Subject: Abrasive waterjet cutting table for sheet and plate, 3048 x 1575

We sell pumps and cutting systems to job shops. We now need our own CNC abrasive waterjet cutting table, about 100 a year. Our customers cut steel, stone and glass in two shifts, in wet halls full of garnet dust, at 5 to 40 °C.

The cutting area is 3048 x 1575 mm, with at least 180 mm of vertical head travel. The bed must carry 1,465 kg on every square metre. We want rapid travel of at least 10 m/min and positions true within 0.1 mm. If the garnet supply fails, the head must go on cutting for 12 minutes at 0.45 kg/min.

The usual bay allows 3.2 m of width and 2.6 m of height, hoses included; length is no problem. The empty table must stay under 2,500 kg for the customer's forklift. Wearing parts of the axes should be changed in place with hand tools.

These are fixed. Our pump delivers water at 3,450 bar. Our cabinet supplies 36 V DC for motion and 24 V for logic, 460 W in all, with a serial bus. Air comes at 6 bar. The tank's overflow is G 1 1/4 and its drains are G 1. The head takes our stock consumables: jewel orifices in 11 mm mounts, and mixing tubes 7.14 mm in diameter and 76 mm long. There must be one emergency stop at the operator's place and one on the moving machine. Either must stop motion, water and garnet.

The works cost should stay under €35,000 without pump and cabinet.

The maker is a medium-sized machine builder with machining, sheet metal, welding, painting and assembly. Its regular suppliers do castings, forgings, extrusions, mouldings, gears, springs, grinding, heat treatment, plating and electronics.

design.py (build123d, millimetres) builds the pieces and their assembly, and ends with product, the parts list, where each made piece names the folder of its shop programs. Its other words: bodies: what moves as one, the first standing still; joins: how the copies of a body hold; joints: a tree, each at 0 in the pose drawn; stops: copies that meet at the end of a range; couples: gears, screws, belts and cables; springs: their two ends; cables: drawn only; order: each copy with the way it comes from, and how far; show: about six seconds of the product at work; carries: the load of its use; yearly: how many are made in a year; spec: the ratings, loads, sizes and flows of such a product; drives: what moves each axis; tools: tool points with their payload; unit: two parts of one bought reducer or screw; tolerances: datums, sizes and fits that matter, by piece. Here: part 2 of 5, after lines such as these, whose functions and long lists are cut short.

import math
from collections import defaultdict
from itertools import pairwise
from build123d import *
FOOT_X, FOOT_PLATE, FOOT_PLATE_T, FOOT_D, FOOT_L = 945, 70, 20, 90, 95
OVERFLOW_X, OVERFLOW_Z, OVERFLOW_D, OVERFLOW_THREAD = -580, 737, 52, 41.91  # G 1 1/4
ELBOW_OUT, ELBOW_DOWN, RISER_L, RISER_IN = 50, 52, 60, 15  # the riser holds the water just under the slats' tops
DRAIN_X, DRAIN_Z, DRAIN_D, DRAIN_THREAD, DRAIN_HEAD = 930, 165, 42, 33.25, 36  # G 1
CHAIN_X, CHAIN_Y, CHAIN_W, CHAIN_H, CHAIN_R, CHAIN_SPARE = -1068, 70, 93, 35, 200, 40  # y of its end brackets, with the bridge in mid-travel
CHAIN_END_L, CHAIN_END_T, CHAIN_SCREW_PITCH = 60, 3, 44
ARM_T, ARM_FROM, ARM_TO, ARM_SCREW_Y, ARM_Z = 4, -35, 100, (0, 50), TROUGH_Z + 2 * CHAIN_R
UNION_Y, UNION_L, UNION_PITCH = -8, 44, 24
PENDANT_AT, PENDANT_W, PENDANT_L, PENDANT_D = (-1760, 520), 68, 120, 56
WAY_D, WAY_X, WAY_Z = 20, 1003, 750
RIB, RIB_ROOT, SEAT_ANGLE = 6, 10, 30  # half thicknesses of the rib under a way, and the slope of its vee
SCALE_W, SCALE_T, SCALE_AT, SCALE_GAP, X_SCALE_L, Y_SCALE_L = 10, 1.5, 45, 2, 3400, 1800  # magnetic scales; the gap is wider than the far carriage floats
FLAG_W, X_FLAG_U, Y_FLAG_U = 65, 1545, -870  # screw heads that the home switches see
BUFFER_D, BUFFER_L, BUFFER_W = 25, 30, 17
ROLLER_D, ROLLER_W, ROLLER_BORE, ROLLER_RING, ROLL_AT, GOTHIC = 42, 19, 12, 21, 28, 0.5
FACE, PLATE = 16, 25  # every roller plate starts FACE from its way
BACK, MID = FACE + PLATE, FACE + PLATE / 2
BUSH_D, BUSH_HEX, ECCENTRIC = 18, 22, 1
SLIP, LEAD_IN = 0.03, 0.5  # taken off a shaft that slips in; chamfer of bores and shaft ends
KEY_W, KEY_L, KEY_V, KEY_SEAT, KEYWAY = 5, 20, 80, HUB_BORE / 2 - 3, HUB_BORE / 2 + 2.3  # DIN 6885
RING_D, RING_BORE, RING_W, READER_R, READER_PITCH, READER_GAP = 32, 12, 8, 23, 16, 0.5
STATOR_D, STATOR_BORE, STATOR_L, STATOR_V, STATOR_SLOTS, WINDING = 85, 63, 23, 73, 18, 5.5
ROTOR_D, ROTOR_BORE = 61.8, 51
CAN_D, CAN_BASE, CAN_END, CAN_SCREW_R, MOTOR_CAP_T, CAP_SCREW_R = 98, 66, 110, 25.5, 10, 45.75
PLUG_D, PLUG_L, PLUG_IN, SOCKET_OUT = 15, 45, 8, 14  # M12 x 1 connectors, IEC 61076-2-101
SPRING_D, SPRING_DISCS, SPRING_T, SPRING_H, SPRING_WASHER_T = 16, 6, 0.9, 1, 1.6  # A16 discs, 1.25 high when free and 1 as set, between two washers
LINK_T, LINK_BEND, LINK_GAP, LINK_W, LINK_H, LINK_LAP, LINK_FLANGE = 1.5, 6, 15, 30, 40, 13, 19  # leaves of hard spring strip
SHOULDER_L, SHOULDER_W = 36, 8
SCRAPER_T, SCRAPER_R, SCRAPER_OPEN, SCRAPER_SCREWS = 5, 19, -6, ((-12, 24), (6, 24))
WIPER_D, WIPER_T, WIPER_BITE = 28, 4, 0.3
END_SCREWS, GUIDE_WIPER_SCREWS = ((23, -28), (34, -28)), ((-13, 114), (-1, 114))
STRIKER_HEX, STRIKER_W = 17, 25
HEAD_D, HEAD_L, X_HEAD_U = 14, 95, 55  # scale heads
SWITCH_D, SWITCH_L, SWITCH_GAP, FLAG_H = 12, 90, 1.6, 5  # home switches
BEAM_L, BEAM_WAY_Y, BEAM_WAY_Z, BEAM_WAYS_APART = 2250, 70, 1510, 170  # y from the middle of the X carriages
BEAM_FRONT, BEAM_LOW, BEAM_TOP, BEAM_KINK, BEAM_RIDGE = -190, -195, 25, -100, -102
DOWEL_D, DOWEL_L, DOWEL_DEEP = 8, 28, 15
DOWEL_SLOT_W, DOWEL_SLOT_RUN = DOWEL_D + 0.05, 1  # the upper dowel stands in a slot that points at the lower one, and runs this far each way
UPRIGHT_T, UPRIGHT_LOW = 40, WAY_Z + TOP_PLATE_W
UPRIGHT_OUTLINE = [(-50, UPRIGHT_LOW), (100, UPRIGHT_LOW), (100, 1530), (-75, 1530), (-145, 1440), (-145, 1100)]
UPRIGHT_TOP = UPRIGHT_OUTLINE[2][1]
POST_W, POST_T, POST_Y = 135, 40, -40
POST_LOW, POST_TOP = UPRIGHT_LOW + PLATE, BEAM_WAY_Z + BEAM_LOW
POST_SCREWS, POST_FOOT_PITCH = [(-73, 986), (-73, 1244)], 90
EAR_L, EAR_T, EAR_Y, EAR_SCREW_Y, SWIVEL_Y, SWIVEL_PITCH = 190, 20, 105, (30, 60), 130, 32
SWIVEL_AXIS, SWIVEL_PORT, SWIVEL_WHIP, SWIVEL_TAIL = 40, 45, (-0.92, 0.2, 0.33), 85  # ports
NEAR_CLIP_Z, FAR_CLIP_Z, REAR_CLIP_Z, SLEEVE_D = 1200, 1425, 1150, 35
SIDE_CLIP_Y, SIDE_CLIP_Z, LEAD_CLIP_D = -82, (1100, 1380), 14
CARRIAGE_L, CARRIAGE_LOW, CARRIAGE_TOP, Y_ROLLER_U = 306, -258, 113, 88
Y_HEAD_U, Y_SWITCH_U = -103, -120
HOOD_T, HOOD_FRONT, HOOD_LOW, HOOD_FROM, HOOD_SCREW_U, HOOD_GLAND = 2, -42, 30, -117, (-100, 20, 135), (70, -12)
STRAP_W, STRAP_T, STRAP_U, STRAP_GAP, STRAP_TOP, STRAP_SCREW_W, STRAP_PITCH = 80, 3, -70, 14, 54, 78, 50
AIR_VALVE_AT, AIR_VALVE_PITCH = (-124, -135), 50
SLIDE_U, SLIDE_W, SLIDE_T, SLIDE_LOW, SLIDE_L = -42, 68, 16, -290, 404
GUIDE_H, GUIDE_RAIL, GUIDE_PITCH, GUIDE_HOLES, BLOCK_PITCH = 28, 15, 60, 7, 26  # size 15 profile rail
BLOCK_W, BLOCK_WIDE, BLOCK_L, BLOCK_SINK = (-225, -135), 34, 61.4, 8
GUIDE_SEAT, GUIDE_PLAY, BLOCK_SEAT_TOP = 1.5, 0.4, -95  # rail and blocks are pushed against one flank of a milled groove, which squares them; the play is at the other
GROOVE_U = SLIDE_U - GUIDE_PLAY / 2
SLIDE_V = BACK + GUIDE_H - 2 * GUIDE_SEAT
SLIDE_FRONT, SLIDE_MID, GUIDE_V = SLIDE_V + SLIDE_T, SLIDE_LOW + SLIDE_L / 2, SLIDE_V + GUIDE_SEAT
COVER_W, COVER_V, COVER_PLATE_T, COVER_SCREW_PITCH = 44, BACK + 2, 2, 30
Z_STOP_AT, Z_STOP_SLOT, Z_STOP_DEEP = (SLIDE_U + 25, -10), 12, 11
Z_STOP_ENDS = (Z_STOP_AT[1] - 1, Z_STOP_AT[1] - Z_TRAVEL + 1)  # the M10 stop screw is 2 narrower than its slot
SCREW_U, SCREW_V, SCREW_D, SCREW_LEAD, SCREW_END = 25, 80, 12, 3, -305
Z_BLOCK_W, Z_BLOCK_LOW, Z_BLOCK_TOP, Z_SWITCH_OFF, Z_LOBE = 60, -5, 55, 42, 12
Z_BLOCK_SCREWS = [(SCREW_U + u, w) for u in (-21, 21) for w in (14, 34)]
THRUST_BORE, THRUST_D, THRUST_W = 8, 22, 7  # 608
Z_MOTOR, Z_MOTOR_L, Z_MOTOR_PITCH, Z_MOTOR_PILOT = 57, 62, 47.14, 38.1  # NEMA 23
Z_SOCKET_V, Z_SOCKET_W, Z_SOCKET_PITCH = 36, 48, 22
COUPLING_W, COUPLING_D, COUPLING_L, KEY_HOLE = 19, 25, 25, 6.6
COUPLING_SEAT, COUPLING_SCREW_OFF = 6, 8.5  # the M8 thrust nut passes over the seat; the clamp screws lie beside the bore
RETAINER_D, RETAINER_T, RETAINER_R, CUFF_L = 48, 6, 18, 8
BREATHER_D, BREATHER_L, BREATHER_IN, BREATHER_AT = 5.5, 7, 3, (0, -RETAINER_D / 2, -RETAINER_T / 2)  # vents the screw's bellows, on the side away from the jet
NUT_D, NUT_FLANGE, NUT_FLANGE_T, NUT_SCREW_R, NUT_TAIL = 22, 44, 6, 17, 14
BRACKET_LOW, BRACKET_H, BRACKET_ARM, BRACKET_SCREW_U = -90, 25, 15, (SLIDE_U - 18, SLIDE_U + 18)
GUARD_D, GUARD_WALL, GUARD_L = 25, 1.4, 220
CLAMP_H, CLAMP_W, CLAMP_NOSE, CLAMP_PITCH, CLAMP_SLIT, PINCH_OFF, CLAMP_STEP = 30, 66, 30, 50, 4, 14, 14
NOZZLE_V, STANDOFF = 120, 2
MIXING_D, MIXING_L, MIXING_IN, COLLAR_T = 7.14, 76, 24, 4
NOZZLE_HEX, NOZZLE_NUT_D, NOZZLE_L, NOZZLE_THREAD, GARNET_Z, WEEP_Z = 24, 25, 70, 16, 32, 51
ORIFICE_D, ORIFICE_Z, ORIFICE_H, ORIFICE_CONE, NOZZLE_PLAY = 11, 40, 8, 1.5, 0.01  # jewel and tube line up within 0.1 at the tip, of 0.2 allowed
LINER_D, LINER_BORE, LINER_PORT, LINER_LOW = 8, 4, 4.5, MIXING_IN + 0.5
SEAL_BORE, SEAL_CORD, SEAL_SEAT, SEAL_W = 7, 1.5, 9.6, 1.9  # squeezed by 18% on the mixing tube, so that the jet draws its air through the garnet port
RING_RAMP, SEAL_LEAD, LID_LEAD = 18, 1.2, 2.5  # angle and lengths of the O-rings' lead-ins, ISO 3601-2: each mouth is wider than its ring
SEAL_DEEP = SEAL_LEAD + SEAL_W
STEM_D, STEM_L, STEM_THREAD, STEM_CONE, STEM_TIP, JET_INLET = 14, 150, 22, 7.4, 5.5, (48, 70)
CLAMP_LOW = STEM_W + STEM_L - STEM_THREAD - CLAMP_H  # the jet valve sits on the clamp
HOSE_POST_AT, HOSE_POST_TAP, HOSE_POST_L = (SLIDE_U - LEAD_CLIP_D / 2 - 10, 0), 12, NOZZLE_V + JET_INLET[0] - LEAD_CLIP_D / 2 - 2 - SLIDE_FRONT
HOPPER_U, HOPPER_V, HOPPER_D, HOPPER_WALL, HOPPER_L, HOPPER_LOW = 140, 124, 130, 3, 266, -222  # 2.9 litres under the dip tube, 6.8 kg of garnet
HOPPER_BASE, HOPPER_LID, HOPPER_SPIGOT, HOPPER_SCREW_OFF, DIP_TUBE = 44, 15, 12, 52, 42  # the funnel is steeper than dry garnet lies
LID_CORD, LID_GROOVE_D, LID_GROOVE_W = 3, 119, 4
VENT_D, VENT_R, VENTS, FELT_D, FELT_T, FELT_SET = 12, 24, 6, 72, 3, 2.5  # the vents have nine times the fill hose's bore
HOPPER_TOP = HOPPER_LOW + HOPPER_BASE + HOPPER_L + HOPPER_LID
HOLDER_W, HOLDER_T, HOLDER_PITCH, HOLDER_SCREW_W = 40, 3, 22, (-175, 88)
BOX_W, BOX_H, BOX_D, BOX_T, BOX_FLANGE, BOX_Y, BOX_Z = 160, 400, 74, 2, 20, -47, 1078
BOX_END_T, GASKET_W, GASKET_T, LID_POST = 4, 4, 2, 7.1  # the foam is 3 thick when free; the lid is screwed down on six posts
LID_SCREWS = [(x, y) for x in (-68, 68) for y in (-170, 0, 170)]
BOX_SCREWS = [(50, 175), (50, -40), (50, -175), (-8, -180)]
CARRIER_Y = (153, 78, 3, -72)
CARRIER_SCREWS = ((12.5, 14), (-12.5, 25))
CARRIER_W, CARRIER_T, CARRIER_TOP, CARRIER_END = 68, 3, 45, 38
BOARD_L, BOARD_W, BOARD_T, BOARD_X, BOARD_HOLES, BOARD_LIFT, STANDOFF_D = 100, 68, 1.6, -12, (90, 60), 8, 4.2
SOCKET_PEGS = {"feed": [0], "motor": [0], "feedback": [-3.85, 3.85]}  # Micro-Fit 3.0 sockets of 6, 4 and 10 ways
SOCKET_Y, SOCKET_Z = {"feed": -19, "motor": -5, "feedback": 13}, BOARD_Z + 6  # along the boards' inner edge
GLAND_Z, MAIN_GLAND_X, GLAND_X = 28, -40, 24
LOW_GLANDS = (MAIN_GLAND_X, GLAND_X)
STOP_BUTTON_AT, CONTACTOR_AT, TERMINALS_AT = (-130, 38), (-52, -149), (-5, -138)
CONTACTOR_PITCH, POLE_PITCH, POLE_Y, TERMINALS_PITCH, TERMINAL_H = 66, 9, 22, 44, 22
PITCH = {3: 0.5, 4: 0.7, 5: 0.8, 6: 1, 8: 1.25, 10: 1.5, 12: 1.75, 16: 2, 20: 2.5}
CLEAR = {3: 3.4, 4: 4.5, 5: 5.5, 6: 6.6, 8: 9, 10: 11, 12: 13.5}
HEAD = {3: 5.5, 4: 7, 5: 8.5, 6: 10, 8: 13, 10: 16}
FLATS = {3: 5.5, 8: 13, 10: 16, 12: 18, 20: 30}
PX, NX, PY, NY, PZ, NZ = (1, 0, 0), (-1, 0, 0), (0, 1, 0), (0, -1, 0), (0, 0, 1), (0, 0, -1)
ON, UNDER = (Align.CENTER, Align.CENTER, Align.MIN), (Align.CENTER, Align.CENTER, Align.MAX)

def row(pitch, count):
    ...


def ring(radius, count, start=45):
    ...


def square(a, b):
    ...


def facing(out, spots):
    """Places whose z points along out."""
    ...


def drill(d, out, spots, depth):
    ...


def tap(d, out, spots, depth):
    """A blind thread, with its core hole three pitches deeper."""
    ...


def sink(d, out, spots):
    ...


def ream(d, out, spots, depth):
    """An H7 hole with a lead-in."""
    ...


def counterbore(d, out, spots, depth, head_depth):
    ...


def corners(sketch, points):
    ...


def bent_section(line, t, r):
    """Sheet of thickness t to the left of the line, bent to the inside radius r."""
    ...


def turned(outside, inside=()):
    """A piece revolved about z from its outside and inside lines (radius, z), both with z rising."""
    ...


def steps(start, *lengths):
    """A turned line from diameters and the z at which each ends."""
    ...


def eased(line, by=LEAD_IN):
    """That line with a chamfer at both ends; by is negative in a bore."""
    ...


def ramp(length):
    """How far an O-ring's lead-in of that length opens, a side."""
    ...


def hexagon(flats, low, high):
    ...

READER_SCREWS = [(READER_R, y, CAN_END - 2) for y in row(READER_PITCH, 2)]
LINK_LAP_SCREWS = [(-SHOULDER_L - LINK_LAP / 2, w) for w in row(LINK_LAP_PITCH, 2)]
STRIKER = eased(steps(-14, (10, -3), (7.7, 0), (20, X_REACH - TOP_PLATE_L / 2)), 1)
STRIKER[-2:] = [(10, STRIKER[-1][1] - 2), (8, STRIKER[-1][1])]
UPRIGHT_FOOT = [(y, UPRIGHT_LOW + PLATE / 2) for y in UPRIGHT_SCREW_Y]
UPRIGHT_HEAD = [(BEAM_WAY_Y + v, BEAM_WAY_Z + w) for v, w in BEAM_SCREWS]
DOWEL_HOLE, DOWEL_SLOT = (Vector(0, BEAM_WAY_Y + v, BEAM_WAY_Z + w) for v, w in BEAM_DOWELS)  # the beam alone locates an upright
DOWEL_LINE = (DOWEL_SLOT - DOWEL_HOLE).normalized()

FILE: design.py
def upright(side):
    """x is 0 on the inner face, and side is its sign outward."""
    inner, outer = (-side, 0, 0), (side, 0, 0)
    with BuildPart() as plate:
        with BuildSketch(Plane.YZ) as outline:
            Polygon(*UPRIGHT_OUTLINE, align=None)
            fillet(outline.vertices(), 6)
        extrude(amount=side * UPRIGHT_T)
        drill(CLEAR[10], inner, [(0, *spot) for spot in UPRIGHT_FOOT + UPRIGHT_HEAD], UPRIGHT_T)
        tap(10, inner, [(0, *spot) for spot in POST_SCREWS], 25)
        ream(DOWEL_D, inner, [DOWEL_HOLE], DOWEL_DEEP)
        for width, depth, slope in ((DOWEL_SLOT_W, DOWEL_DEEP, 0), (DOWEL_SLOT_W + 2 * LEAD_IN, LEAD_IN, 45)):  # the slot and its lead-in
            with BuildSketch(Plane(DOWEL_SLOT, x_dir=DOWEL_LINE, z_dir=outer)):
                SlotCenterToCenter(2 * DOWEL_SLOT_RUN, width)
            extrude(amount=depth, taper=slope, mode=Mode.SUBTRACT)
        if side > 0:
            tap(6, outer, [(UPRIGHT_T, BOX_Y + x, BOX_Z + y) for x, y in BOX_SCREWS], 12)
            tap(6, PZ, [(UPRIGHT_T / 2, y, UPRIGHT_TOP) for y in EAR_SCREW_Y], 16)
            tap(6, NY, [(UPRIGHT_T / 2, UPRIGHT_OUTLINE[-1][0], NEAR_CLIP_Z)], 12)
            tap(6, PY, [(UPRIGHT_T / 2, UPRIGHT_OUTLINE[1][0], REAR_CLIP_Z)], 12)
        else:
            tap(6, outer, [(-UPRIGHT_T, SIDE_CLIP_Y, z) for z in SIDE_CLIP_Z], 12)
            tap(6, NZ, [(-UPRIGHT_T / 2, y, UPRIGHT_LOW) for y in ARM_SCREW_Y], 14)
            tap(6, NY, [(-UPRIGHT_T / 2, UPRIGHT_OUTLINE[-1][0], FAR_CLIP_Z)], 12)
    return plate.part


def make_near_upright():
    return upright(1)


def make_far_upright():
    return upright(-1)


def make_beam_post():
    with BuildPart() as post:
        with BuildSketch(Plane.YZ):
            with Locations((POST_Y, POST_LOW)):
                Rectangle(POST_W, POST_TOP - POST_LOW, align=(Align.CENTER, Align.MIN))
        extrude(amount=POST_T / 2, both=True)
        drill(CLEAR[10], PX, [(POST_T / 2, *spot) for spot in POST_SCREWS], POST_T)
        tap(10, NZ, [(0, y, POST_LOW) for y in (0, -POST_FOOT_PITCH)], 23)
    return post.part


def make_swivel_ear():
    with BuildPart() as ear:
        with BuildSketch():
            with Locations((0, EAR_Y)):
                RectangleRounded(UPRIGHT_T, EAR_L, 6)
        extrude(amount=EAR_T)
        counterbore(6, PZ, [(0, y, EAR_T) for y in EAR_SCREW_Y], EAR_T, 7)
        drill(CLEAR[6], PZ, [(0, SWIVEL_Y + y, EAR_T) for y in row(SWIVEL_PITCH, 2)], EAR_T)
    return ear.part


# ---- Y carriage ----

GUIDE_SCREWS = [(SLIDE_U + u, FACE, block + w) for block in BLOCK_W for u, w in square(BLOCK_PITCH, BLOCK_PITCH)]
STRAP_U_SCREWS = [STRAP_U + u for u in row(STRAP_PITCH, 2)]


Y_SCRAPERS = [(1, 0), (1, -BEAM_WAYS_APART), (-1, -BEAM_WAYS_APART)]  # the drive wipes the fourth corner


def make_carriage_plate():
    half = CARRIAGE_L / 2
    with BuildPart() as plate:
        with BuildSketch(Plane.XZ.offset(-FACE)) as outline:
            Polygon((-half, CARRIAGE_LOW), (half, CARRIAGE_LOW), (half, CARRIAGE_TOP), (SHOULDER_L - half, CARRIAGE_TOP), (SHOULDER_L - half, SHOULDER_W), (-half, SHOULDER_W), align=None)
            fillet(corners(outline, [(SHOULDER_L - half, SHOULDER_W), (-half, CARRIAGE_LOW), (half, CARRIAGE_LOW)]), 6.5)
        extrude(amount=-PLATE)
        with BuildSketch(Plane.XZ.offset(-BACK)):  # its ends stop the Z slide
            SlotCenterPoint((Z_STOP_AT[0], sum(Z_STOP_ENDS) / 2), (Z_STOP_AT[0], Z_STOP_ENDS[0]), Z_STOP_SLOT)
        extrude(amount=Z_STOP_DEEP, mode=Mode.SUBTRACT)
        with BuildSketch(Plane.XZ.offset(-BACK)), Locations((GROOVE_U, CARRIAGE_LOW)):
            RectangleRounded(BLOCK_WIDE + GUIDE_PLAY, 2 * (BLOCK_SEAT_TOP - CARRIAGE_LOW), 6)
        extrude(amount=GUIDE_SEAT, mode=Mode.SUBTRACT)
        for u in (-Y_ROLLER_U, Y_ROLLER_U):
            ream(BUSH_D, NY, [(u, FACE, ROLL_AT), (u - ECCENTRIC, FACE, -BEAM_WAYS_APART - ROLL_AT)], PLATE)
        counterbore(4, NY, GUIDE_SCREWS, PLATE, BLOCK_SINK)
        tap(6, PY, [(u, BACK, w) for u, w in Z_BLOCK_SCREWS], 14)
        tap(5, NY, [(u, FACE, STRAP_SCREW_W) for u in STRAP_U_SCREWS], 11)
        drill(5, NY, [(-half - u, FACE, LINK_W + w) for u, w in LINK_LAP_SCREWS], PLATE)  # M5
        drill(SWITCH_D, NY, [(Y_SWITCH_U, FACE, -FLAG_W)], PLATE)  # M12 x 1
        drill(HEAD_D, NY, [(Y_HEAD_U, FACE, -SCALE_AT)], PLATE)  # M14 x 1
        tap(5, PY, [(HOPPER_U, BACK, w) for w in HOLDER_SCREW_W], 11)
        tap(4, PY, [(AIR_VALVE_AT[0], BACK, AIR_VALVE_AT[1] + w) for w in row(AIR_VALVE_PITCH, 2)], 10)
        tap(5, PZ, [(u, MID, CARRIAGE_TOP) for u in HOOD_SCREW_U], 12)
        tap(5, NZ, [(u, MID, CARRIAGE_LOW) for u in STRAP_U_SCREWS], 11)
        for end, level in Y_SCRAPERS:
            tap(4, (end, 0, 0), [(end * half, v, level + w) for v, w in END_SCREWS], 9)
    return plate.part


def make_hood():
    top, end, fold = CARRIAGE_TOP + HOOD_T, CARRIAGE_L / 2, 2 * HOOD_T
    with BuildPart() as hood:
        with BuildSketch(Plane.YZ.offset(HOOD_FROM)):
            add(bent_section([(BACK, top), (HOOD_FRONT, top), (HOOD_FRONT, HOOD_LOW)], HOOD_T, HOOD_T))
        extrude(amount=end - HOOD_FROM)
        with BuildSketch(Plane.XZ.offset(-BACK)):  # the end wall
            add(bent_section([(end + fold + 1, HOOD_LOW + 5), (end + fold + 1, top), (HOOD_FROM, top)], HOOD_T, HOOD_T))
        extrude(amount=BACK - HOOD_FRONT - fold - 1)
        with Locations((HOOD_FROM, HOOD_FRONT, STRAP_TOP + STRAP_T + 3)):  # the strap passes under here
            Box(2 * (STRAP_U + STRAP_W / 2 + 3 - HOOD_FROM), 2 * fold, 40, align=UNDER, mode=Mode.SUBTRACT)
        drill(CLEAR[5], PZ, [(u, MID, top) for u in HOOD_SCREW_U], HOOD_T)
        drill(32.4, PZ, [(*HOOD_GLAND, top)], HOOD_T)
    return hood.part


def make_hose_strap():
    """Goes round the beam: the air line is tied to it, and it catches the carriage if a roller fails."""
    front = BEAM_FRONT - STRAP_GAP
    line = [(BACK, CARRIAGE_LOW), (front, CARRIAGE_LOW), (front, BEAM_KINK + 5), (BEAM_RIDGE + 4, STRAP_TOP), (FACE, STRAP_TOP), (FACE, STRAP_SCREW_W + 12)]
    with BuildPart() as strap:
        with BuildSketch(Plane.YZ.offset(STRAP_U)):
            add(bent_section(line, STRAP_T, 4))
        extrude(amount=STRAP_W / 2, both=True)
        drill(CLEAR[5], PZ, [(u, MID, CARRIAGE_LOW) for u in STRAP_U_SCREWS], STRAP_T)
        drill(CLEAR[5], PY, [(u, FACE, STRAP_SCREW_W) for u in STRAP_U_SCREWS], STRAP_T)
    return strap.part


# ---- Z slide and cutting head ----

CLAMP_LEVELS = [CLAMP_LOW + CLAMP_H / 2 + w for w in row(CLAMP_STEP, 2)]
CLAMP_SCREWS, CLAMP_DOWELS = ([(SLIDE_U + u, w) for u, w in zip(row(CLAMP_PITCH, 2), CLAMP_LEVELS[::way])] for way in (1, -1))
COVER_SCREWS = [(SLIDE_U + u, SLIDE_V + SLIDE_T / 2) for u in row(COVER_SCREW_PITCH, 2)]
KEY_HOLES = [(SCREW_U + COUPLING_SCREW_OFF, SCREW_V + Z_BLOCK_W / 2, COUPLING_W + w) for w in (5, COUPLING_L - 5)]
BRACKET_SCREWS = [(u, BRACKET_LOW + BRACKET_H / 2) for u in BRACKET_SCREW_U]


def make_z_slide():
    with BuildPart() as slide:
        with BuildSketch(Plane.XZ.offset(-SLIDE_V)):
            with Locations((SLIDE_U, SLIDE_MID)):
                RectangleRounded(SLIDE_W, SLIDE_L, 4)
        extrude(amount=-SLIDE_T)
        with Locations((GROOVE_U, SLIDE_V, SLIDE_MID)):
            Box(GUIDE_RAIL + GUIDE_PLAY, 2 * GUIDE_SEAT, SLIDE_L, mode=Mode.SUBTRACT)
        drill(4, NY, [(SLIDE_U, SLIDE_V, SLIDE_MID + w) for w in row(GUIDE_PITCH, GUIDE_HOLES)], SLIDE_T)  # M4
        drill(6, NY, [(u, SLIDE_V, w) for u, w in CLAMP_SCREWS + BRACKET_SCREWS], SLIDE_T)  # M6
        drill(10, NY, [(u, SLIDE_V, w) for u, w in (Z_STOP_AT, HOSE_POST_AT)], SLIDE_T)  # M10
        ream(8, PY, [(u, SLIDE_FRONT, w) for u, w in CLAMP_DOWELS], 9)
        tap(4, NZ, [(*spot, SLIDE_LOW) for spot in COVER_SCREWS], 12)
    return slide.part


def make_cover_plate():
    """Closes the foot of the guide rail's bellows."""
    with BuildPart() as plate:
        with BuildSketch(Plane.XY.offset(SLIDE_LOW)):
            with Locations((SLIDE_U, COVER_V)):
                RectangleRounded(COVER_W + 4, SLIDE_FRONT - COVER_V, 2, align=(Align.CENTER, Align.MIN))
            with Locations(*COVER_SCREWS):
                Circle(CLEAR[4] / 2, mode=Mode.SUBTRACT)
        extrude(amount=-COVER_PLATE_T)
    return plate.part


HOSE_POST = [*STRIKER[:5], *steps(0, (20, HOSE_POST_L - 2)), (8, HOSE_POST_L)]


def make_hose_post():
    """Takes the pull of the water hose to the slide, past the valve and its joints."""
    with BuildPart() as post:  # M10 at its foot
        add(turned(HOSE_POST))
        add(hexagon(STRIKER_HEX, HOSE_POST[0][1], HOSE_POST_L), mode=Mode.INTERSECT)
        tap(6, PZ, [(0, 0, HOSE_POST_L)], HOSE_POST_TAP)
    return post.part


def make_z_block():
    """Holds the thrust bearings below and the motor above."""
    low, top, front = (SCREW_U, SCREW_V, Z_BLOCK_LOW), (SCREW_U, SCREW_V, Z_BLOCK_TOP), SCREW_V + Z_BLOCK_W / 2
    with BuildPart() as block:
        with BuildSketch(Plane.XY.offset(Z_BLOCK_LOW)) as outline:
            with Locations((SCREW_U, BACK)):
                Rectangle(Z_BLOCK_W, SCREW_V + Z_SWITCH_OFF + 14 - BACK, align=(Align.CENTER, Align.MIN))
            fillet(outline.vertices().group_by(Axis.Y)[-1], 16)
        extrude(amount=Z_BLOCK_TOP - Z_BLOCK_LOW)
        with Locations((SCREW_U, front, Z_BLOCK_LOW + Z_LOBE)):
            Box(Z_BLOCK_W, 40, 60, align=(Align.CENTER, Align.MIN, Align.MIN), mode=Mode.SUBTRACT)
        ream(THRUST_D, NZ, [low], 2 * THRUST_W)
        drill(19, PZ, [top], Z_BLOCK_TOP - Z_BLOCK_LOW)
        drill(30, PZ, [top], Z_BLOCK_TOP - Z_BLOCK_LOW - 2 * THRUST_W - 3)
        ream(Z_MOTOR_PILOT + 0.05, PZ, [top], 3)
        tap(4, PZ, [(SCREW_U + u, SCREW_V + v, Z_BLOCK_TOP) for u, v in square(Z_MOTOR_PITCH, Z_MOTOR_PITCH)], 11)
        tap(4, NZ, [(SCREW_U + u, SCREW_V + v, Z_BLOCK_LOW) for u, v in ring(RETAINER_R, 4)], 8)
        drill(SWITCH_D, NZ, [(SCREW_U, SCREW_V + Z_SWITCH_OFF, Z_BLOCK_LOW)], Z_LOBE)  # M12 x 1
        drill(CLEAR[6], NY, [(u, BACK, w) for u, w in Z_BLOCK_SCREWS], front - BACK)
        drill(KEY_HOLE, PY, KEY_HOLES, Z_BLOCK_W / 2)  # a key reaches the coupling's screws
    return block.part


RETAINER, RETAINER_BORE = eased(steps(-RETAINER_T - CUFF_L, (NUT_D, -RETAINER_T), (RETAINER_D, 0))), eased(steps(-RETAINER_T - CUFF_L, (17, 0)), -LEAD_IN)


def make_bearing_retainer():
    spots = [(*spot, -RETAINER_T) for spot in ring(RETAINER_R, 4)]
    with BuildPart() as retainer:  # its spigot takes the bellows
        add(turned(RETAINER, RETAINER_BORE))
        drill(CLEAR[4], NZ, spots, RETAINER_T)
        sink(9, NZ, spots)
        tap(3, NY, [BREATHER_AT], BREATHER_IN + 2)
        drill(3 - PITCH[3], NY, [BREATHER_AT], RETAINER_D / 2)  # the bellows breathes through here
    return retainer.part


def make_nut_bracket():
    left, right, arm = BRACKET_SCREW_U[0] - 10, SCREW_U + NUT_FLANGE / 2 + 2, SLIDE_FRONT + BRACKET_ARM
    near, back, front = 2 * SCREW_U - right, SCREW_V - NUT_FLANGE / 2 - 2, SCREW_V + Z_SWITCH_OFF + 10
    with BuildPart() as bracket:
        with BuildSketch(Plane.XY.offset(BRACKET_LOW)) as outline:
            Polygon((left, SLIDE_FRONT), (near, SLIDE_FRONT), (near, back), (right, back), (right, front), (near, front), (near, arm), (left, arm), align=None)
            fillet(corners(outline, [(near, SLIDE_FRONT), (near, back), (right, back), (right, front), (near, front), (near, arm)]), 9)
        extrude(amount=BRACKET_H)
        ream(NUT_D + 0.05, NZ, [(SCREW_U, SCREW_V, BRACKET_LOW)], BRACKET_H)
        tap(4, NZ, [(SCREW_U + u, SCREW_V + v, BRACKET_LOW) for u, v in ring(NUT_SCREW_R, 4)], 10)
        drill(CLEAR[6], PY, [(u, arm, w) for u, w in BRACKET_SCREWS], BRACKET_ARM)
    return bracket.part


def tube(d, wall, length):
    return turned(steps(0, (d, length)), steps(0, (d - 2 * wall, length)))


def make_screw_guard():
    return tube(GUARD_D, GUARD_WALL, GUARD_L)


def make_nozzle_clamp():
    base, nose, tip = SLIDE_FRONT + BRACKET_ARM, CLAMP_NOSE / 2, NOZZLE_V + PINCH_OFF + 8
    with BuildPart() as clamp:
        with BuildSketch(Plane.XY.offset(CLAMP_LOW)) as outline:
            Polygon((0, SLIDE_FRONT), (CLAMP_W / 2, SLIDE_FRONT), (CLAMP_W / 2, base), (nose, base), (nose, tip), (0, tip), align=None)
            fillet(corners(outline, [(nose, base), (nose, tip)]), 3.5)
            mirror(about=Plane.YZ)
            with Locations((0, NOZZLE_V)):
                Circle(STEM_D / 2, mode=Mode.SUBTRACT)
                Rectangle(CLAMP_SLIT, 40, align=(Align.CENTER, Align.MIN), mode=Mode.SUBTRACT)
        extrude(amount=CLAMP_H)
        drill(CLEAR[6], PY, [(u - SLIDE_U, base, w) for u, w in CLAMP_SCREWS], BRACKET_ARM)
        ream(8, NY, [(u - SLIDE_U, SLIDE_FRONT, w) for u, w in CLAMP_DOWELS], 9)
        drill(5, PX, [(nose, NOZZLE_V + PINCH_OFF, w) for w in CLAMP_LEVELS], CLAMP_NOSE)  # M5 beyond the slit
        drill(CLEAR[5], PX, [(nose, NOZZLE_V + PINCH_OFF, w) for w in CLAMP_LEVELS], nose)
    return clamp.part


NOZZLE = eased(steps(0, (NOZZLE_THREAD, 13), (13.6, 16), (20, ORIFICE_Z - 2), (28, NOZZLE_L)), 1)
NOZZLE[-2:] = [(14, NOZZLE_L - 2.5), (NOZZLE_HEX / 2 - 0.5, NOZZLE_L)]
SEAL_MOUTH = (SEAL_SEAT / 2 + ramp(SEAL_LEAD), 0)
NOZZLE_INSIDE = steps(SEAL_LEAD, (SEAL_SEAT, SEAL_DEEP), (MIXING_D + NOZZLE_PLAY, LINER_LOW), (LINER_D, ORIFICE_Z), (ORIFICE_D, ORIFICE_Z + 6), (STEM_D - 1.5, WEEP_Z + 2), (STEM_D, NOZZLE_L))
NOZZLE_NUT = eased(steps(-COLLAR_T - 4, (NOZZLE_NUT_D, 12)), 1)
NOZZLE_NUT_INSIDE = steps(-COLLAR_T - 4, (7.5, -COLLAR_T), (NOZZLE_THREAD - 1.5, -1.5), (NOZZLE_THREAD, 12))


def make_nozzle_body():
    """M14 x 1.5 above, M16 x 1.5 below. The stem's cone seals on the orifice, so the body carries only its thrust:
     Both seats are ground in one holding."""
    with BuildPart() as body:
        add(turned(NOZZLE, [SEAL_MOUTH, *NOZZLE_INSIDE]))
        add(hexagon(NOZZLE_HEX, 0, NOZZLE_L), mode=Mode.INTERSECT)
        drill(6, PX, [(10, 0, GARNET_Z)], 10)  # M6 for the garnet barb
        drill(2, PY, [(0, NOZZLE_HEX / 2, WEEP_Z)], NOZZLE_HEX / 2)  # weep hole, in case the cone leaks
    return body.part


def make_nozzle_nut():
    return turned(NOZZLE_NUT, NOZZLE_NUT_INSIDE)  # knurled


HOPPER_BORE = HOPPER_D - 2 * HOPPER_WALL
HOPPER_MOUTH = HOPPER_BORE / 2 + ramp(LID_LEAD)
HOPPER_INSIDE = [(HOPPER_MOUTH, 0), *steps(LID_LEAD, (HOPPER_BORE, HOPPER_L - LID_LEAD)), (HOPPER_MOUTH, HOPPER_L)]
HOPPER_FOOT = eased(steps(0, (HOPPER_D, HOPPER_BASE), (HOPPER_BORE - 0.6, HOPPER_BASE + HOPPER_SPIGOT)))
HOPPER_FUNNEL = [*steps(0, (12, 12)), (HOPPER_BORE / 2 - 1.5, HOPPER_BASE + HOPPER_SPIGOT)]
LID_GROOVE = [z - HOPPER_SPIGOT / 2 for z in row(LID_GROOVE_W, 2)]
HOPPER_CAP = eased(steps(-HOPPER_SPIGOT, (HOPPER_BORE - 0.6, LID_GROOVE[0]), (LID_GROOVE_D, LID_GROOVE[1]), (HOPPER_BORE - 0.6, 0), (HOPPER_D, HOPPER_LID)))
HOPPER_CAP_INSIDE = steps(-HOPPER_SPIGOT, (HOPPER_BORE - 14, -1), (16, HOPPER_LID))
HOLDER_SCREWS = [(u, -HOPPER_SCREW_OFF) for u in row(HOLDER_PITCH, 2)]


def make_hopper_base():
    with BuildPart() as base:  # M12 in the middle for the garnet gate
        add(turned(HOPPER_FOOT, HOPPER_FUNNEL))
        tap(5, NZ, [(*spot, 0) for spot in HOLDER_SCREWS], 11)
    return base.part


def make_hopper_tube():
    """Both ends have the lead-in for the lid's O-ring, so it goes on either way up."""
    return turned(steps(0, (HOPPER_D, HOPPER_L)), HOPPER_INSIDE)


def make_hopper_lid():
    """Pulls out of the tube. The air that brings the garnet leaves by the vents, and lifts their felt if that clogs."""
    with BuildPart() as lid:  # M16 in the middle for the fill hose
        add(turned(HOPPER_CAP, HOPPER_CAP_INSIDE))
        tap(5, PZ, [(*spot, HOPPER_LID) for spot in HOLDER_SCREWS], 11)
        drill(VENT_D, PZ, [(*spot, HOPPER_LID) for spot in ring(VENT_R, VENTS, 0)], HOPPER_LID + 1)
    return lid.part


def make_vent_felt():
    with BuildPart() as felt:
        with BuildSketch():
            Circle(FELT_D / 2)
            Circle(8, mode=Mode.SUBTRACT)
        extrude(amount=FELT_T)
    return felt.part


def make_hopper_holder():
    low, top, end = HOPPER_LOW - HOLDER_T, HOPPER_TOP + HOLDER_T, HOPPER_V - HOPPER_SCREW_OFF + 12
    with BuildPart() as holder:
        with BuildSketch(Plane.YZ):
            add(bent_section([(end, top), (BACK, top), (BACK, low), (end, low)], HOLDER_T, HOLDER_T))
        extrude(amount=HOLDER_W / 2, both=True)
        drill(CLEAR[5], NY, [(0, BACK, w) for w in HOLDER_SCREW_W], HOLDER_T)
        drill(CLEAR[5], PZ, [(u, HOPPER_V + v, top) for u, v in HOLDER_SCREWS], top - low)
    return holder.part


# ---- Drive box ----

FIXINGS = [(x, y + up) for (x, y), pitch in ((CONTACTOR_AT, CONTACTOR_PITCH), (TERMINALS_AT, TERMINALS_PITCH)) for up in row(pitch, 2)]


def make_drive_box():
    x = BOX_W / 2
    with BuildPart() as box:
        with BuildSketch(Plane.XZ):
            add(bent_section([(BOX_FLANGE - x, BOX_D), (-x, BOX_D), (-x, 0), (x, 0), (x, BOX_D), (x - BOX_FLANGE, BOX_D)], BOX_T, BOX_T))
        extrude(amount=BOX_H / 2, both=True)
        drill(CLEAR[6], NZ, [(*spot, 0) for spot in BOX_SCREWS], BOX_T)
        drill(LID_POST, PZ, [(*spot, BOX_D) for spot in LID_SCREWS], BOX_T)
        drill(CLEAR[4], NX, [(-x, level + up, z) for level in CARRIER_Y for up, z in CARRIER_SCREWS], BOX_T)
        drill(STANDOFF_D, NZ, [(*spot, 0) for spot in FIXINGS], BOX_T)
        drill(22.3, PX, [(x, *STOP_BUTTON_AT)], BOX_T)
    return box.part

def box_end(glands):
    """Fills an end of the box and is welded all round; its tongue lies flush between the flanges."""
    with BuildPart() as plate:
        with BuildSketch():
            with Locations((0, BOX_D / 2)):
                RectangleRounded(BOX_W - 2 * BOX_T, BOX_D - 2 * BOX_T, BOX_T)
            with Locations((0, BOX_D - BOX_T)):
                Rectangle(BOX_W - 2 * BOX_FLANGE, 2 * BOX_T)
            with Locations(*[(x, GLAND_Z) for x in glands]):
                Circle(32.4 / 2, mode=Mode.SUBTRACT)
        extrude(amount=BOX_END_T / 2, both=True)
    return plate.part


def make_box_top():
    return box_end([GLAND_X])


def make_box_bottom():
    return box_end(LOW_GLANDS)


def make_box_lid():
    with BuildPart() as lid:
        with BuildSketch():
            RectangleRounded(BOX_W, BOX_H, 3)
            with Locations(*LID_SCREWS):
                Circle(CLEAR[4] / 2, mode=Mode.SUBTRACT)
        extrude(amount=BOX_T)
    return lid.part


BOARD_SCREWS = [(BOARD_X + x, y) for x, y in square(*BOARD_HOLES)]


def make_board_carrier():
    wall = BOX_T - BOX_W / 2
    with BuildPart() as carrier:  # board and carrier come out together
        with BuildSketch(Plane.XZ):
            add(bent_section([(CARRIER_END, CARRIER_TOP), (wall, CARRIER_TOP), (wall, 6)], CARRIER_T, CARRIER_T))
        extrude(amount=CARRIER_W / 2 + 2, both=True)
        drill(5.4, NX, [(wall, *spot) for spot in CARRIER_SCREWS], CARRIER_T)
        drill(STANDOFF_D, PZ, [(*spot, CARRIER_TOP) for spot in BOARD_SCREWS], CARRIER_T)
    return carrier.part


def make_servo_board():
    with BuildPart() as board:
        with BuildSketch():
            Rectangle(BOARD_L, BOARD_W)
            with GridLocations(*BOARD_HOLES, 2, 2):
                Circle(1.6, mode=Mode.SUBTRACT)
            with Locations(*[(BOARD_L / 2 - 4.6, SOCKET_Y[use] + y) for use, pegs in SOCKET_PEGS.items() for y in pegs]):
                Circle(1.5, mode=Mode.SUBTRACT)
        extrude(amount=BOARD_T)
    return board.part


# ---- Standard parts and bought units ----

def socket_screw(d, length, head):
    with BuildPart() as screw:
        add(turned([(0.39 * d, -length), (d / 2, 0.11 * d - length), (d / 2, head[0][1]), *head[head[0][0] == d / 2:]]))
        add(hexagon(0.7 * d, head[-1][1] - 0.4 * d, head[-1][1]), mode=Mode.SUBTRACT)
    return screw.part


def make_cap_screw(d, length):
    return socket_screw(d, length, [(HEAD[d] / 2, 0), (HEAD[d] / 2, 0.9 * d), (HEAD[d] / 2 - 0.1 * d, d)])


def make_button_screw(d, length):
    crown = {3: 5.7, 4: 7.6, 5: 9.5, 6: 10.5}[d] / 2
    return socket_screw(d, length, [(crown, 0), (crown, 0.08 * d), (0.8 * crown, 0.35 * d), (0.45 * d, 0.55 * d)])


def make_countersunk_screw(d, length):
    return socket_screw(d, length, [(d / 2, -0.62 * d), (1.12 * d, 0)])


def make_hex_bolt(d, length):
    with BuildPart() as bolt:
        add(hexagon(FLATS[d], 0, 0.65 * d))
        Cylinder(d / 2, length, align=UNDER)
    return bolt.part


def make_nut(d, flats, height, flange=0):
    with BuildPart() as nut:
        add(hexagon(flats, 0, height))
        add(turned(eased(steps(0, (1.16 * flats, height)), min(0.08 * flats, 0.3 * height))), mode=Mode.INTERSECT)
        if flange:
            add(turned([(flange / 2, 0), (flange / 2, 0.15 * d), (flats / 2, 0.3 * d)]))
        drill(d, NZ, [(0, 0, 0)], height)
    return nut.part


def make_lock_nut(d, height, top):
    with BuildPart() as nut:
        add(make_nut(d, FLATS[d], height))
        add(turned([(0.47 * FLATS[d], height), (0.4 * FLATS[d], top)], steps(height, (d, top))))
    return nut.part


def make_washer(bore, d, t):
    return turned(steps(0, (d, t)), steps(0, (bore, t)))


def make_pin(d, low, high):
    return turned(eased(steps(low, (d, high)), 0.6))


def make_levelling_foot():
    with BuildPart() as foot:
        add(turned([(FOOT_D / 2, 0), (FOOT_D / 2, 8), (18, 18), *steps(18, (20, FOOT_L))]))
        add(hexagon(24, 18, 30))
    return foot.part


def make_pipe_socket(d, thread, out):
    return turned(steps(-28, (d, out)), steps(-28, (thread, out)))


def make_drain_plug():
    with BuildPart() as plug:
        Cylinder(DRAIN_THREAD / 2, 16, align=UNDER)
        with BuildSketch():
            RectangleRounded(DRAIN_HEAD, DRAIN_HEAD, 2)
        extrude(amount=12)
    return plug.part


def make_overflow_elbow():
    with BuildPart() as elbow:
        with BuildLine(Plane.YZ) as run:
            FilletPolyline((0, -14), (0, ELBOW_OUT), (-34, ELBOW_OUT), radius=32)
        with BuildSketch(Plane.XY.offset(-14)):
            Circle(OVERFLOW_THREAD / 2)
            Circle(OVERFLOW_THREAD / 2 - 4.5, mode=Mode.SUBTRACT)
        sweep(path=run.line)
        with Locations(*facing(NY, [(0, 20 - ELBOW_DOWN, ELBOW_OUT)])):
            add(make_washer(OVERFLOW_THREAD - 2, OVERFLOW_D + 4, 20))
        drill(OVERFLOW_THREAD, NY, [(0, -ELBOW_DOWN, ELBOW_OUT)], RISER_IN + 2)
    return elbow.part


def make_bulkhead(bore):
    """A connector through a plate, for an M20 nut behind it."""
    with BuildPart() as connector:
        add(turned(steps(-32, (20, 0), (27, 8), (23, 40))))
        drill(bore, PZ, [(0, 0, 40)], 72)
    return connector.part


def make_buffer():
    return turned([*steps(-10, (6, 0), (BUFFER_D, BUFFER_L - 3)), (BUFFER_D / 2 - 3, BUFFER_L)])


def make_scale(length):
    with BuildPart() as strip:
        Box(length, SCALE_T, SCALE_W, align=(Align.CENTER, Align.MIN, Align.CENTER))
    return strip.part


def make_scale_head():
    """Screws through its plate until it touches the scale, and back to its mark: the gap is set, and the head is changed, from outside."""
    return turned(steps(0, (HEAD_D - 1.5, 3), (HEAD_D, HEAD_L - 10), (12, HEAD_L)))


def make_home_switch():
    return turned(steps(0, (SWITCH_D - 2, 3), (SWITCH_D, SWITCH_L)))


def make_motor_socket():
    with BuildPart() as socket:
        add(turned(steps(-MOTOR_CAP_T, (16, 0), (12, SOCKET_OUT))))
        add(hexagon(19, 0, 4))
    return socket.part


def make_plug():
    """Moulded on its lead; z = 0 is the end of the socket."""
    with BuildPart() as plug:
        add(turned([*steps(-PLUG_IN, (PLUG_D, 5), (PLUG_D - 1, 24)), (4, PLUG_L - PLUG_IN)]))
        drill(12, NZ, [(0, 0, -PLUG_IN)], PLUG_IN)
    return plug.part


def make_way_wiper():
    lip, half = WAY_D / 2 - WIPER_BITE, WIPER_T / 2
    with BuildPart() as wiper:
        add(turned(steps(-half, (WIPER_D - 0.1, half)), [(lip, -half), (lip, 0.8 - half), (lip + 1.5, 0), (lip, half - 0.8), (lip, half)]))
        with Locations((0, SCRAPER_OPEN, 0)):
            Box(WIPER_D, WIPER_D, WIPER_T, align=(Align.CENTER, Align.MAX, Align.CENTER), mode=Mode.SUBTRACT)
    return wiper.part


def make_chain_end():
    with BuildPart() as bracket:
        Box(CHAIN_W, CHAIN_END_L, CHAIN_H, align=ON)
        with Locations((0, 0, CHAIN_END_T)):
            Box(CHAIN_W - 18, CHAIN_END_L, CHAIN_H, align=ON, mode=Mode.SUBTRACT)
        drill(CLEAR[5], NZ, [(x, 0, 0) for x in row(CHAIN_SCREW_PITCH, 2)], CHAIN_END_T)
    return bracket.part


def make_water_union():
    with BuildPart() as union:
        Box(20, UNION_L - 8, 28, align=ON)
        with Locations(*facing(PY, [(0, 0, CHAIN_H / 2)])):
            add(hexagon(17, -UNION_L / 2, UNION_L / 2))
        drill(3.2, PY, [(0, UNION_L / 2, CHAIN_H / 2)], UNION_L)
        drill(6, NZ, [(0, y, 0) for y in row(UNION_PITCH, 2)], 10)
    return union.part


def make_stop_pendant():
    """Its magnet foot lies on z = 0; the reset button is under the mushroom, and the cord leaves downward."""
    with BuildPart() as case:
        with BuildSketch():
            RectangleRounded(PENDANT_W, PENDANT_L, 8)
        extrude(amount=PENDANT_D)
        with Locations((0, -PENDANT_L / 4, PENDANT_D)):
            Cylinder(14.75, 11, align=ON)
        with Locations(*facing(NY, [(0, -PENDANT_L / 2, PENDANT_D / 2)])):
            add(hexagon(19, 0, 20))
    return case.part


def make_roller_inner():
    return turned(steps(-ROLLER_W / 2, (ROLLER_RING, ROLLER_W / 2)), steps(-ROLLER_W / 2, (ROLLER_BORE, ROLLER_W / 2)))


def make_roller_tyre(room=0.5):
    """Its groove is a gothic arch that bears on the way at two points."""
    with BuildSketch() as groove:
        for mode, (v, w) in zip((Mode.ADD, Mode.INTERSECT), ring(GOTHIC, 2, SEAT_ANGLE)):
            with Locations((ROLL_AT + abs(v), w)):
                Circle(WAY_D / 2 + GOTHIC, mode=mode)
    with BuildPart() as tyre:
        with BuildSketch(Plane.XZ):
            with Locations((ROLLER_RING / 2 + 0.05, 0)):
                Rectangle((ROLLER_D - ROLLER_RING) / 2 - 0.05, ROLLER_W - 2 * room, align=(Align.MIN, Align.CENTER))
            add(groove.sketch, mode=Mode.SUBTRACT)
        revolve(axis=Axis.Z)
    return tyre.part


def make_disc_springs():
    zigzag = [(SPRING_H - SPRING_T) * (k % 2) for k in range(SPRING_DISCS)]
    with BuildPart() as stack:
        for k, lift in enumerate(zigzag):
            low, other = k * SPRING_H + lift, k * SPRING_H + SPRING_H - SPRING_T - lift
            add(turned([(SPRING_D / 2, low), (SPRING_D / 2, low + SPRING_T + 0.01)], [(4.1, other), (4.1, other + SPRING_T + 0.01)]))
    return stack.part


def make_key():
    with BuildPart() as key:
        with BuildSketch(Plane((KEY_SEAT, 0, KEY_V), x_dir=PZ, z_dir=PX)):
            SlotOverall(KEY_L, KEY_W)
        extrude(amount=KEY_W)
    return key.part


def make_stator():
    with BuildPart() as stack:
        add(make_washer(STATOR_BORE, STATOR_D, STATOR_L))
        with PolarLocations(STATOR_BORE / 2 - 1, STATOR_SLOTS):
            Box(9, 5.4, STATOR_L, align=(Align.MIN, Align.CENTER, Align.MIN), mode=Mode.SUBTRACT)
    return stack.part


def make_winding():
    with BuildPart() as coils:
        with Locations((0, 0, -WINDING), (0, 0, STATOR_L)):
            add(turned(eased(steps(0, (STATOR_D - 4.4, WINDING)), 1), steps(0, (STATOR_BORE + 2.6, WINDING))))
        with PolarLocations(STATOR_BORE / 2 + 1.5, STATOR_SLOTS):
            Box(6.5, 5.4, STATOR_L, align=(Align.MIN, Align.CENTER, Align.MIN))
    return coils.part


def make_rotor():
    with BuildPart() as rotor:
        add(make_washer(ROTOR_BORE, ROTOR_D, STATOR_L + 4))
        with PolarLocations(ROTOR_D / 2, 20):
            Box(6, 0.5, STATOR_L + 4, align=ON, mode=Mode.SUBTRACT)
    return rotor.part


def make_ring_reader():
    with BuildPart() as reader:
        with Locations((READER_R, 0, CAN_END - 2)):
            Box(2 * (READER_R - RING_D / 2 - READER_GAP), READER_PITCH + 8, 7, align=UNDER)
        drill(CLEAR[3], PZ, READER_SCREWS, 7)
    return reader.part


def make_gland(d, bore, flats, thread, height):
    with BuildPart() as gland:
        add(turned([*steps(-thread, (d, 0), (flats - 1, height - 4)), (bore / 2 + 1.5, height)]))
        add(hexagon(flats, 0, 0.2 * height))
        add(hexagon(flats, 0.4 * height, 0.75 * height))
        drill(bore, PZ, [(0, 0, height)], height + thread)
    return gland.part


def make_lid_gasket():
    with BuildPart() as gasket:
        with BuildSketch():
            Rectangle(BOX_W - 2 * BOX_FLANGE + 2 * GASKET_W, BOX_H)
            Rectangle(BOX_W - 2 * BOX_FLANGE, BOX_H - 2 * GASKET_W, mode=Mode.SUBTRACT)
        extrude(amount=1.5 * GASKET_T)
    return gasket.part


def clip_eye(d):
    return d / 2 + 10, d / 2 + 2


def make_clip(d):
    """z is its screw's axis; what it holds runs along x."""
    with BuildPart() as clip:
        with BuildSketch(Plane.YZ):
            with Locations(clip_eye(d)):
                Circle(d / 2 + 2)
            with Locations((-8, 0)):
                Rectangle(clip_eye(d)[0] + 8, 2, align=Align.MIN)
            with Locations(clip_eye(d)):
                Circle(d / 2 + 0.5, mode=Mode.SUBTRACT)
        extrude(amount=7.5, both=True)
        drill(CLEAR[6], NZ, [(0, 0, 0)], 2)
    return clip.part


def make_swivel():
    """One port follows the low arch; the other hangs over the end of the ear."""
    with BuildPart() as swivel:
        Box(30, SWIVEL_PITCH + 16, 20, align=ON)
        with Locations(*facing(NY, [(0, 25, SWIVEL_AXIS)])):
            add(turned(eased(steps(0, (52, 50)), 3)))
        with Locations(Plane((0, 0, SWIVEL_AXIS), z_dir=SWIVEL_WHIP).location):
            add(hexagon(19, 0, SWIVEL_PORT))
        with Locations(*facing(PY, [(0, 0, SWIVEL_AXIS)])):
            add(hexagon(22, 0, SWIVEL_TAIL + 12))
        with Locations((0, SWIVEL_TAIL, 0)):
            add(hexagon(19, 0, SWIVEL_AXIS))
        drill(6, NZ, [(0, y, 0) for y in row(SWIVEL_PITCH, 2)], 12)
    return swivel.part


def guide_section(play):
    side, waist = GUIDE_RAIL / 2 + play, 5.5 + play
    with BuildSketch() as section:
        Polygon((0, -play), (side, -play), (side, 6.75), (waist, 8.7), (waist, 10.2), (side, 12), (side, GUIDE_RAIL + play), (0, GUIDE_RAIL + play), align=None)
        mirror(about=Plane.YZ)
    return section.sketch


def make_guide_rail():
    with BuildPart() as rail:
        with BuildSketch(Plane.XZ):
            add(guide_section(0))
        extrude(amount=SLIDE_L / 2 - 2, both=True)
        spots = [(0, y, GUIDE_RAIL) for y in row(GUIDE_PITCH, GUIDE_HOLES)]
        drill(CLEAR[4], PZ, spots, GUIDE_RAIL)
        drill(7.5, PZ, spots, 5.3)
    return rail.part


def make_guide_block():
    with BuildPart() as block:
        with Locations((0, 0, GUIDE_H)):
            Box(BLOCK_WIDE, 39.4, GUIDE_H - 4.3, align=UNDER)
        with Locations((0, 0, 4.3)):
            Box(BLOCK_WIDE - 1, BLOCK_L, GUIDE_H - 5.5, align=ON)
        with BuildSketch(Plane.XZ):
            add(guide_section(0.05))
        extrude(amount=31, both=True, mode=Mode.SUBTRACT)
        drill(4, PZ, [(*spot, GUIDE_H) for spot in square(BLOCK_PITCH, BLOCK_PITCH)], 5)
    return block.part


def make_lead_screw():
    return turned(eased(steps(SCREW_END, (SCREW_D, Z_BLOCK_LOW), (THRUST_BORE, COUPLING_W), (COUPLING_SEAT, COUPLING_W + 11))))


def make_coupling():
    return turned(steps(0, (COUPLING_D, COUPLING_L)), steps(0, (COUPLING_SEAT, COUPLING_L / 2), (THRUST_BORE, COUPLING_L)))


def make_lead_nut():
    low, top = -NUT_FLANGE_T - NUT_TAIL, BRACKET_H + CUFF_L
    with BuildPart() as nut:
        add(turned(eased(steps(low, (NUT_D, -NUT_FLANGE_T), (NUT_FLANGE, 0), (NUT_D, top))), steps(low, (SCREW_D + 0.1, top))))
        drill(CLEAR[4], PZ, [(*spot, 0) for spot in ring(NUT_SCREW_R, 4)], NUT_FLANGE_T)
    return nut.part


BELLOWS_L = Z_BLOCK_LOW - RETAINER_T - BRACKET_LOW - BRACKET_H


def make_bellows(folds=14):
    cuff = NUT_D / 2 - 0.3
    pleats = [(NUT_D / 2 + 1.5 + 9 * (k % 2), CUFF_L + (BELLOWS_L - 2 * CUFF_L) * k / (2 * folds)) for k in range(2 * folds + 1)]
    return turned([(NUT_D / 2 + 1.5, 0), *pleats, (NUT_D / 2 + 1.5, BELLOWS_L)], [(cuff, 0), (cuff, CUFF_L), *[(r - 1.5, z) for r, z in pleats[1:-1]], (cuff, BELLOWS_L - CUFF_L), (cuff, BELLOWS_L)])


def make_breather():
    """A cap of sintered bronze lets air through and keeps garnet out."""
    with BuildPart() as breather:
        add(turned(steps(-BREATHER_IN, (3, 0), (BREATHER_D, BREATHER_L))))
        drill(1.5, NZ, [(0, 0, -BREATHER_IN)], BREATHER_IN + BREATHER_L - 1.5)
    return breather.part


COVER_TOP = BLOCK_W[0] - BLOCK_L / 2


def make_guide_bellows(folds=13):
    """Lies round the rail, from the lower block to the cover plate, and is open toward the slide."""
    pitch = (COVER_TOP - SLIDE_LOW) / folds
    with BuildPart() as cover:
        for k in range(folds):
            tuck = 3 * (k % 2)
            with Locations((SLIDE_U, SLIDE_V, SLIDE_LOW + k * pitch)):
                Box(COVER_W - 2 * tuck, SLIDE_V - COVER_V - tuck, pitch, align=(Align.CENTER, Align.MAX, Align.MIN))
        with Locations((SLIDE_U, SLIDE_V, SLIDE_LOW)):
            Box(GUIDE_RAIL + 1, GUIDE_RAIL - GUIDE_SEAT + 0.5, SLIDE_L, align=(Align.CENTER, Align.MAX, Align.MIN), mode=Mode.SUBTRACT)
    return cover.part


Z_SOCKETS = [(x, Z_SOCKET_V + PLUG_IN + 2, Z_SOCKET_W) for x in row(Z_SOCKET_PITCH, 2)]


def make_z_motor():
    with BuildPart() as motor:
        with BuildSketch():
            RectangleRounded(Z_MOTOR, Z_MOTOR, 4)
        extrude(amount=5)
        with BuildSketch() as body:
            Rectangle(Z_MOTOR, Z_MOTOR)
            chamfer(body.vertices(), 17)
        extrude(amount=Z_MOTOR_L)
        Cylinder(Z_MOTOR_PILOT / 2, 1.6, align=UNDER)
        with Locations((0, 0, Z_SOCKET_W)):
            Box(Z_SOCKET_PITCH + 16, Z_SOCKET_V, 20, align=(Align.CENTER, Align.MIN, Align.CENTER))
        with Locations(*facing(PY, Z_SOCKETS)):
            Cylinder(6, PLUG_IN + 2, align=UNDER)
        drill(THRUST_BORE + 0.1, NZ, [(0, 0, -1.6)], 41.6)
        drill(CLEAR[4], NZ, [(*spot, 0) for spot in square(Z_MOTOR_PITCH, Z_MOTOR_PITCH)], 5)
    return motor.part


def make_jet_valve():
    """Needle valve on the stem, under its air actuator; the water comes down into the elbow at +y."""
    out, up = JET_INLET
    with BuildPart() as valve:
        add(turned([*steps(-STEM_THREAD, (32, 40), (24, 50), (64, 84)), (28, 88), *steps(88, (12, 100))]))
        with Locations(*facing(PY, [(0, 0, 22)])):
            add(hexagon(22, 0, out + 12))
        with Locations((0, out, 0)):
            add(hexagon(19, 22, up))
        drill(STEM_D, NZ, [(0, 0, -STEM_THREAD)], STEM_THREAD)
        drill(3.2, NZ, [(0, 0, 0)], 24)
        drill(3.2, PY, [(0, out, 22)], out)
        drill(3.2, PZ, [(0, out, up)], up - 20)
    return valve.part


def make_stem():
    return turned([(STEM_TIP / 2, 0), *steps(STEM_CONE, (STEM_D, STEM_L - STEM_CONE)), (STEM_TIP / 2, STEM_L)], steps(0, (3.2, STEM_L)))


def make_o_ring(bore, cord):
    with BuildPart() as seal:
        Torus((bore + cord) / 2, cord / 2)
    return seal.part


def make_orifice():
    top, rim = ORIFICE_H + ORIFICE_CONE, STEM_TIP / 2 + ORIFICE_CONE * (STEM_D - STEM_TIP) / 2 / STEM_CONE
    return turned(eased(steps(0, (ORIFICE_D - NOZZLE_PLAY, top)), 0.2), [*steps(0, (1.5, ORIFICE_H - 1), (0.36, ORIFICE_H)), (STEM_TIP / 2, ORIFICE_H), (rim, top)])


def make_chamber_liner():
    with BuildPart() as liner:  # the garnet barb's nose keys it
        add(turned(steps(LINER_LOW, (LINER_D - SLIP, ORIFICE_Z - 0.1)), steps(LINER_LOW, (LINER_BORE, ORIFICE_Z - 0.1))))
        drill(LINER_PORT, PX, [(LINER_D / 2, 0, GARNET_Z)], 2)
        drill(3.5, PX, [(LINER_D / 2, 0, GARNET_Z)], LINER_D / 2)
    return liner.part


def make_mixing_tube():
    """Its ring seats on the nozzle body, and a step on the ring closes the O-ring's seat."""
    seat = MIXING_L - MIXING_IN
    inlet = (MIXING_D / 2 - ramp(SEAL_LEAD), MIXING_L)  # this end passes through the O-ring
    return turned([(1.5, 0), *steps(8, (MIXING_D, seat - COLLAR_T), (12, seat), (SEAL_SEAT - 0.1, seat + SEAL_LEAD), (MIXING_D, MIXING_L - SEAL_LEAD)), inlet], [*steps(0, (0.76, MIXING_L - 8)), (2.5, MIXING_L)])


def make_splash_cup():
    return turned([(25, 3), (22, 14), (12, 22), (7, 24), (7, 34)], [(23, 3), (20, 13), (11, 20), (MIXING_D / 2 - 0.12, 21), (MIXING_D / 2 - 0.12, 34)])


def make_barb(thread, deep, bore, nose_d, nose):
    """A tube runs on beyond its thread, to the depth nose."""
    with BuildPart() as barb:
        add(turned(steps(-nose, (nose_d, -deep), (thread, 0), (bore + 2.5, 16))))
        add(hexagon(1.5 * thread, 0, 4))
        drill(bore, PZ, [(0, 0, 16)], 16 + nose)
    return barb.part


def make_garnet_gate():
    with BuildPart() as gate:
        Cylinder(6, 10, align=ON)
        Box(26, 26, 24, align=UNDER)
        with Locations(*facing(PX, [(13, 0, -12)])):
            Cylinder(10, 26, align=ON)
        with Locations(*facing(NX, [(-13, 0, -16)])):
            Cylinder(3, 12, align=ON)
        drill(4, PZ, [(0, 0, 10)], 28)
        drill(4, NX, [(-25, 0, -16)], 25)
    return gate.part


def make_air_valves():
    with BuildPart() as valves:
        Box(40, AIR_VALVE_PITCH + 12, 14, align=ON)
        with GridLocations(19, 0, 2, 1):
            Box(17, 36, 40, align=ON)
        with Locations(*facing(PY, [(x, AIR_VALVE_PITCH / 2 + 6, 7) for x in row(13, 3)])):
            Cylinder(5, 8, align=ON)
        drill(CLEAR[4], NZ, [(0, y, 0) for y in row(AIR_VALVE_PITCH, 2)], 14)
    return valves.part


def make_stop_button(barrel=13):
    return turned([*steps(-barrel, *[(22, 0)] * (barrel > 0), (29.5, 11), (18, 20), (40, 30)), (16, 37), (8, 39)])


def make_stop_contacts():
    with BuildPart() as contacts:
        with Locations((0, 0, -BOX_T)):
            Box(29.5, 29.5, 17, align=UNDER)
        with Locations((0, 0, -BOX_T - 17)), GridLocations(10, 0, 2, 1):
            Box(9.7, 38, 28, align=UNDER)
        drill(22, PZ, [(0, 0, -BOX_T)], 12)
    return contacts.part


def make_contactor():
    with BuildPart() as contactor:
        Box(5 * POLE_PITCH, 58, TERMINAL_H, align=ON)
        Box(5 * POLE_PITCH, 30, 50, align=ON)
        Box(12, CONTACTOR_PITCH + 8, 6, align=ON)
        drill(CLEAR[3], NZ, [(0, y, 0) for y in row(CONTACTOR_PITCH, 2)], 6)
    return contactor.part


def make_terminals():
    with BuildPart() as strip:
        Box(36, TERMINALS_PITCH + 8, 6, align=ON)
        with GridLocations(6, 0, 6, 1):
            Box(5.2, TERMINALS_PITCH - 10, TERMINAL_H, align=ON)
        drill(CLEAR[3], NZ, [(0, y, 0) for y in row(TERMINALS_PITCH, 2)], 6)
    return strip.part


# ---- Where each copy stands, and the order in which it goes in ----

PLACES, BODIES, JOINS, WHEELS, MOTORS, PLUGS = defaultdict(list), {"tank": []}, [], [], [], {}
MOTOR_PLUGS = {"motor": "Motor plug", "feedback": "Signal plug"}


def xyz(vector):
    return [round(value, 3) + 0 for value in vector]


def point(frame, *spot):
    return xyz((frame * Pos(*spot)).position)


def turned_way(frame, way):
    return xyz(Plane(frame).from_local_coords(way) - frame.position)


class Bench:
    """Steps of assembly, with places given in one frame and copies counted to one body."""

    def __init__(self, body, frame=Location(), steps=None):
        self.body, self.frame, self.steps = body, frame, [] if steps is None else steps

    def at(self, place=Location(), body=None):
        """The same steps, seen from another place."""
        return Bench(body or self.body, self.frame * place, self.steps)

    def aside(self, place=Location(), body=None):
        """A group that is built apart."""
        return Bench(body or self.body, self.frame * place)

    def lay(self, piece, *places, body=None):
        names = [f"{piece}-{len(PLACES[piece]) + k + 1}" for k in range(len(places) or 1)]
        PLACES[piece] += [self.frame * place for place in places or [Location()]]
        BODIES.setdefault(body or self.body, []).extend(names)
        return names

    def put(self, names, *path):
        step, moves = {"put": names}, [turned_way(self.frame, move) for move in path]
        if len(moves) == 1:
            step |= {"from": xyz(Vector(moves[0]).normalized()), "travel": round(Vector(moves[0]).length)}
        elif moves:
            step["path"] = moves
        self.steps.append(step)
        return names

    def fit(self, piece, places, *path, body=None):
        return self.put(self.lay(piece, *places, body=body), *path)

    def drive(self, piece, out, spots, travel=40, body=None):
        """Screws, nuts and pins that come in along their own axis."""
        return self.fit(piece, facing(out, spots), Vector(out) * travel, body=body)

    def take(self, group, name, *path):
        self.steps.append({"group": name, "steps": group.steps})
        self.put(["@" + name], *path)


def join(kind, some, others):
    """Each copy to its partner, or to the only one."""
    JOINS.extend([one, others[k % len(others)], kind] for k, one in enumerate(some))


HERE = [Location()]
UPEND, ABOUT = Rot(0, 90, 0), Rot(0, 0, 180)
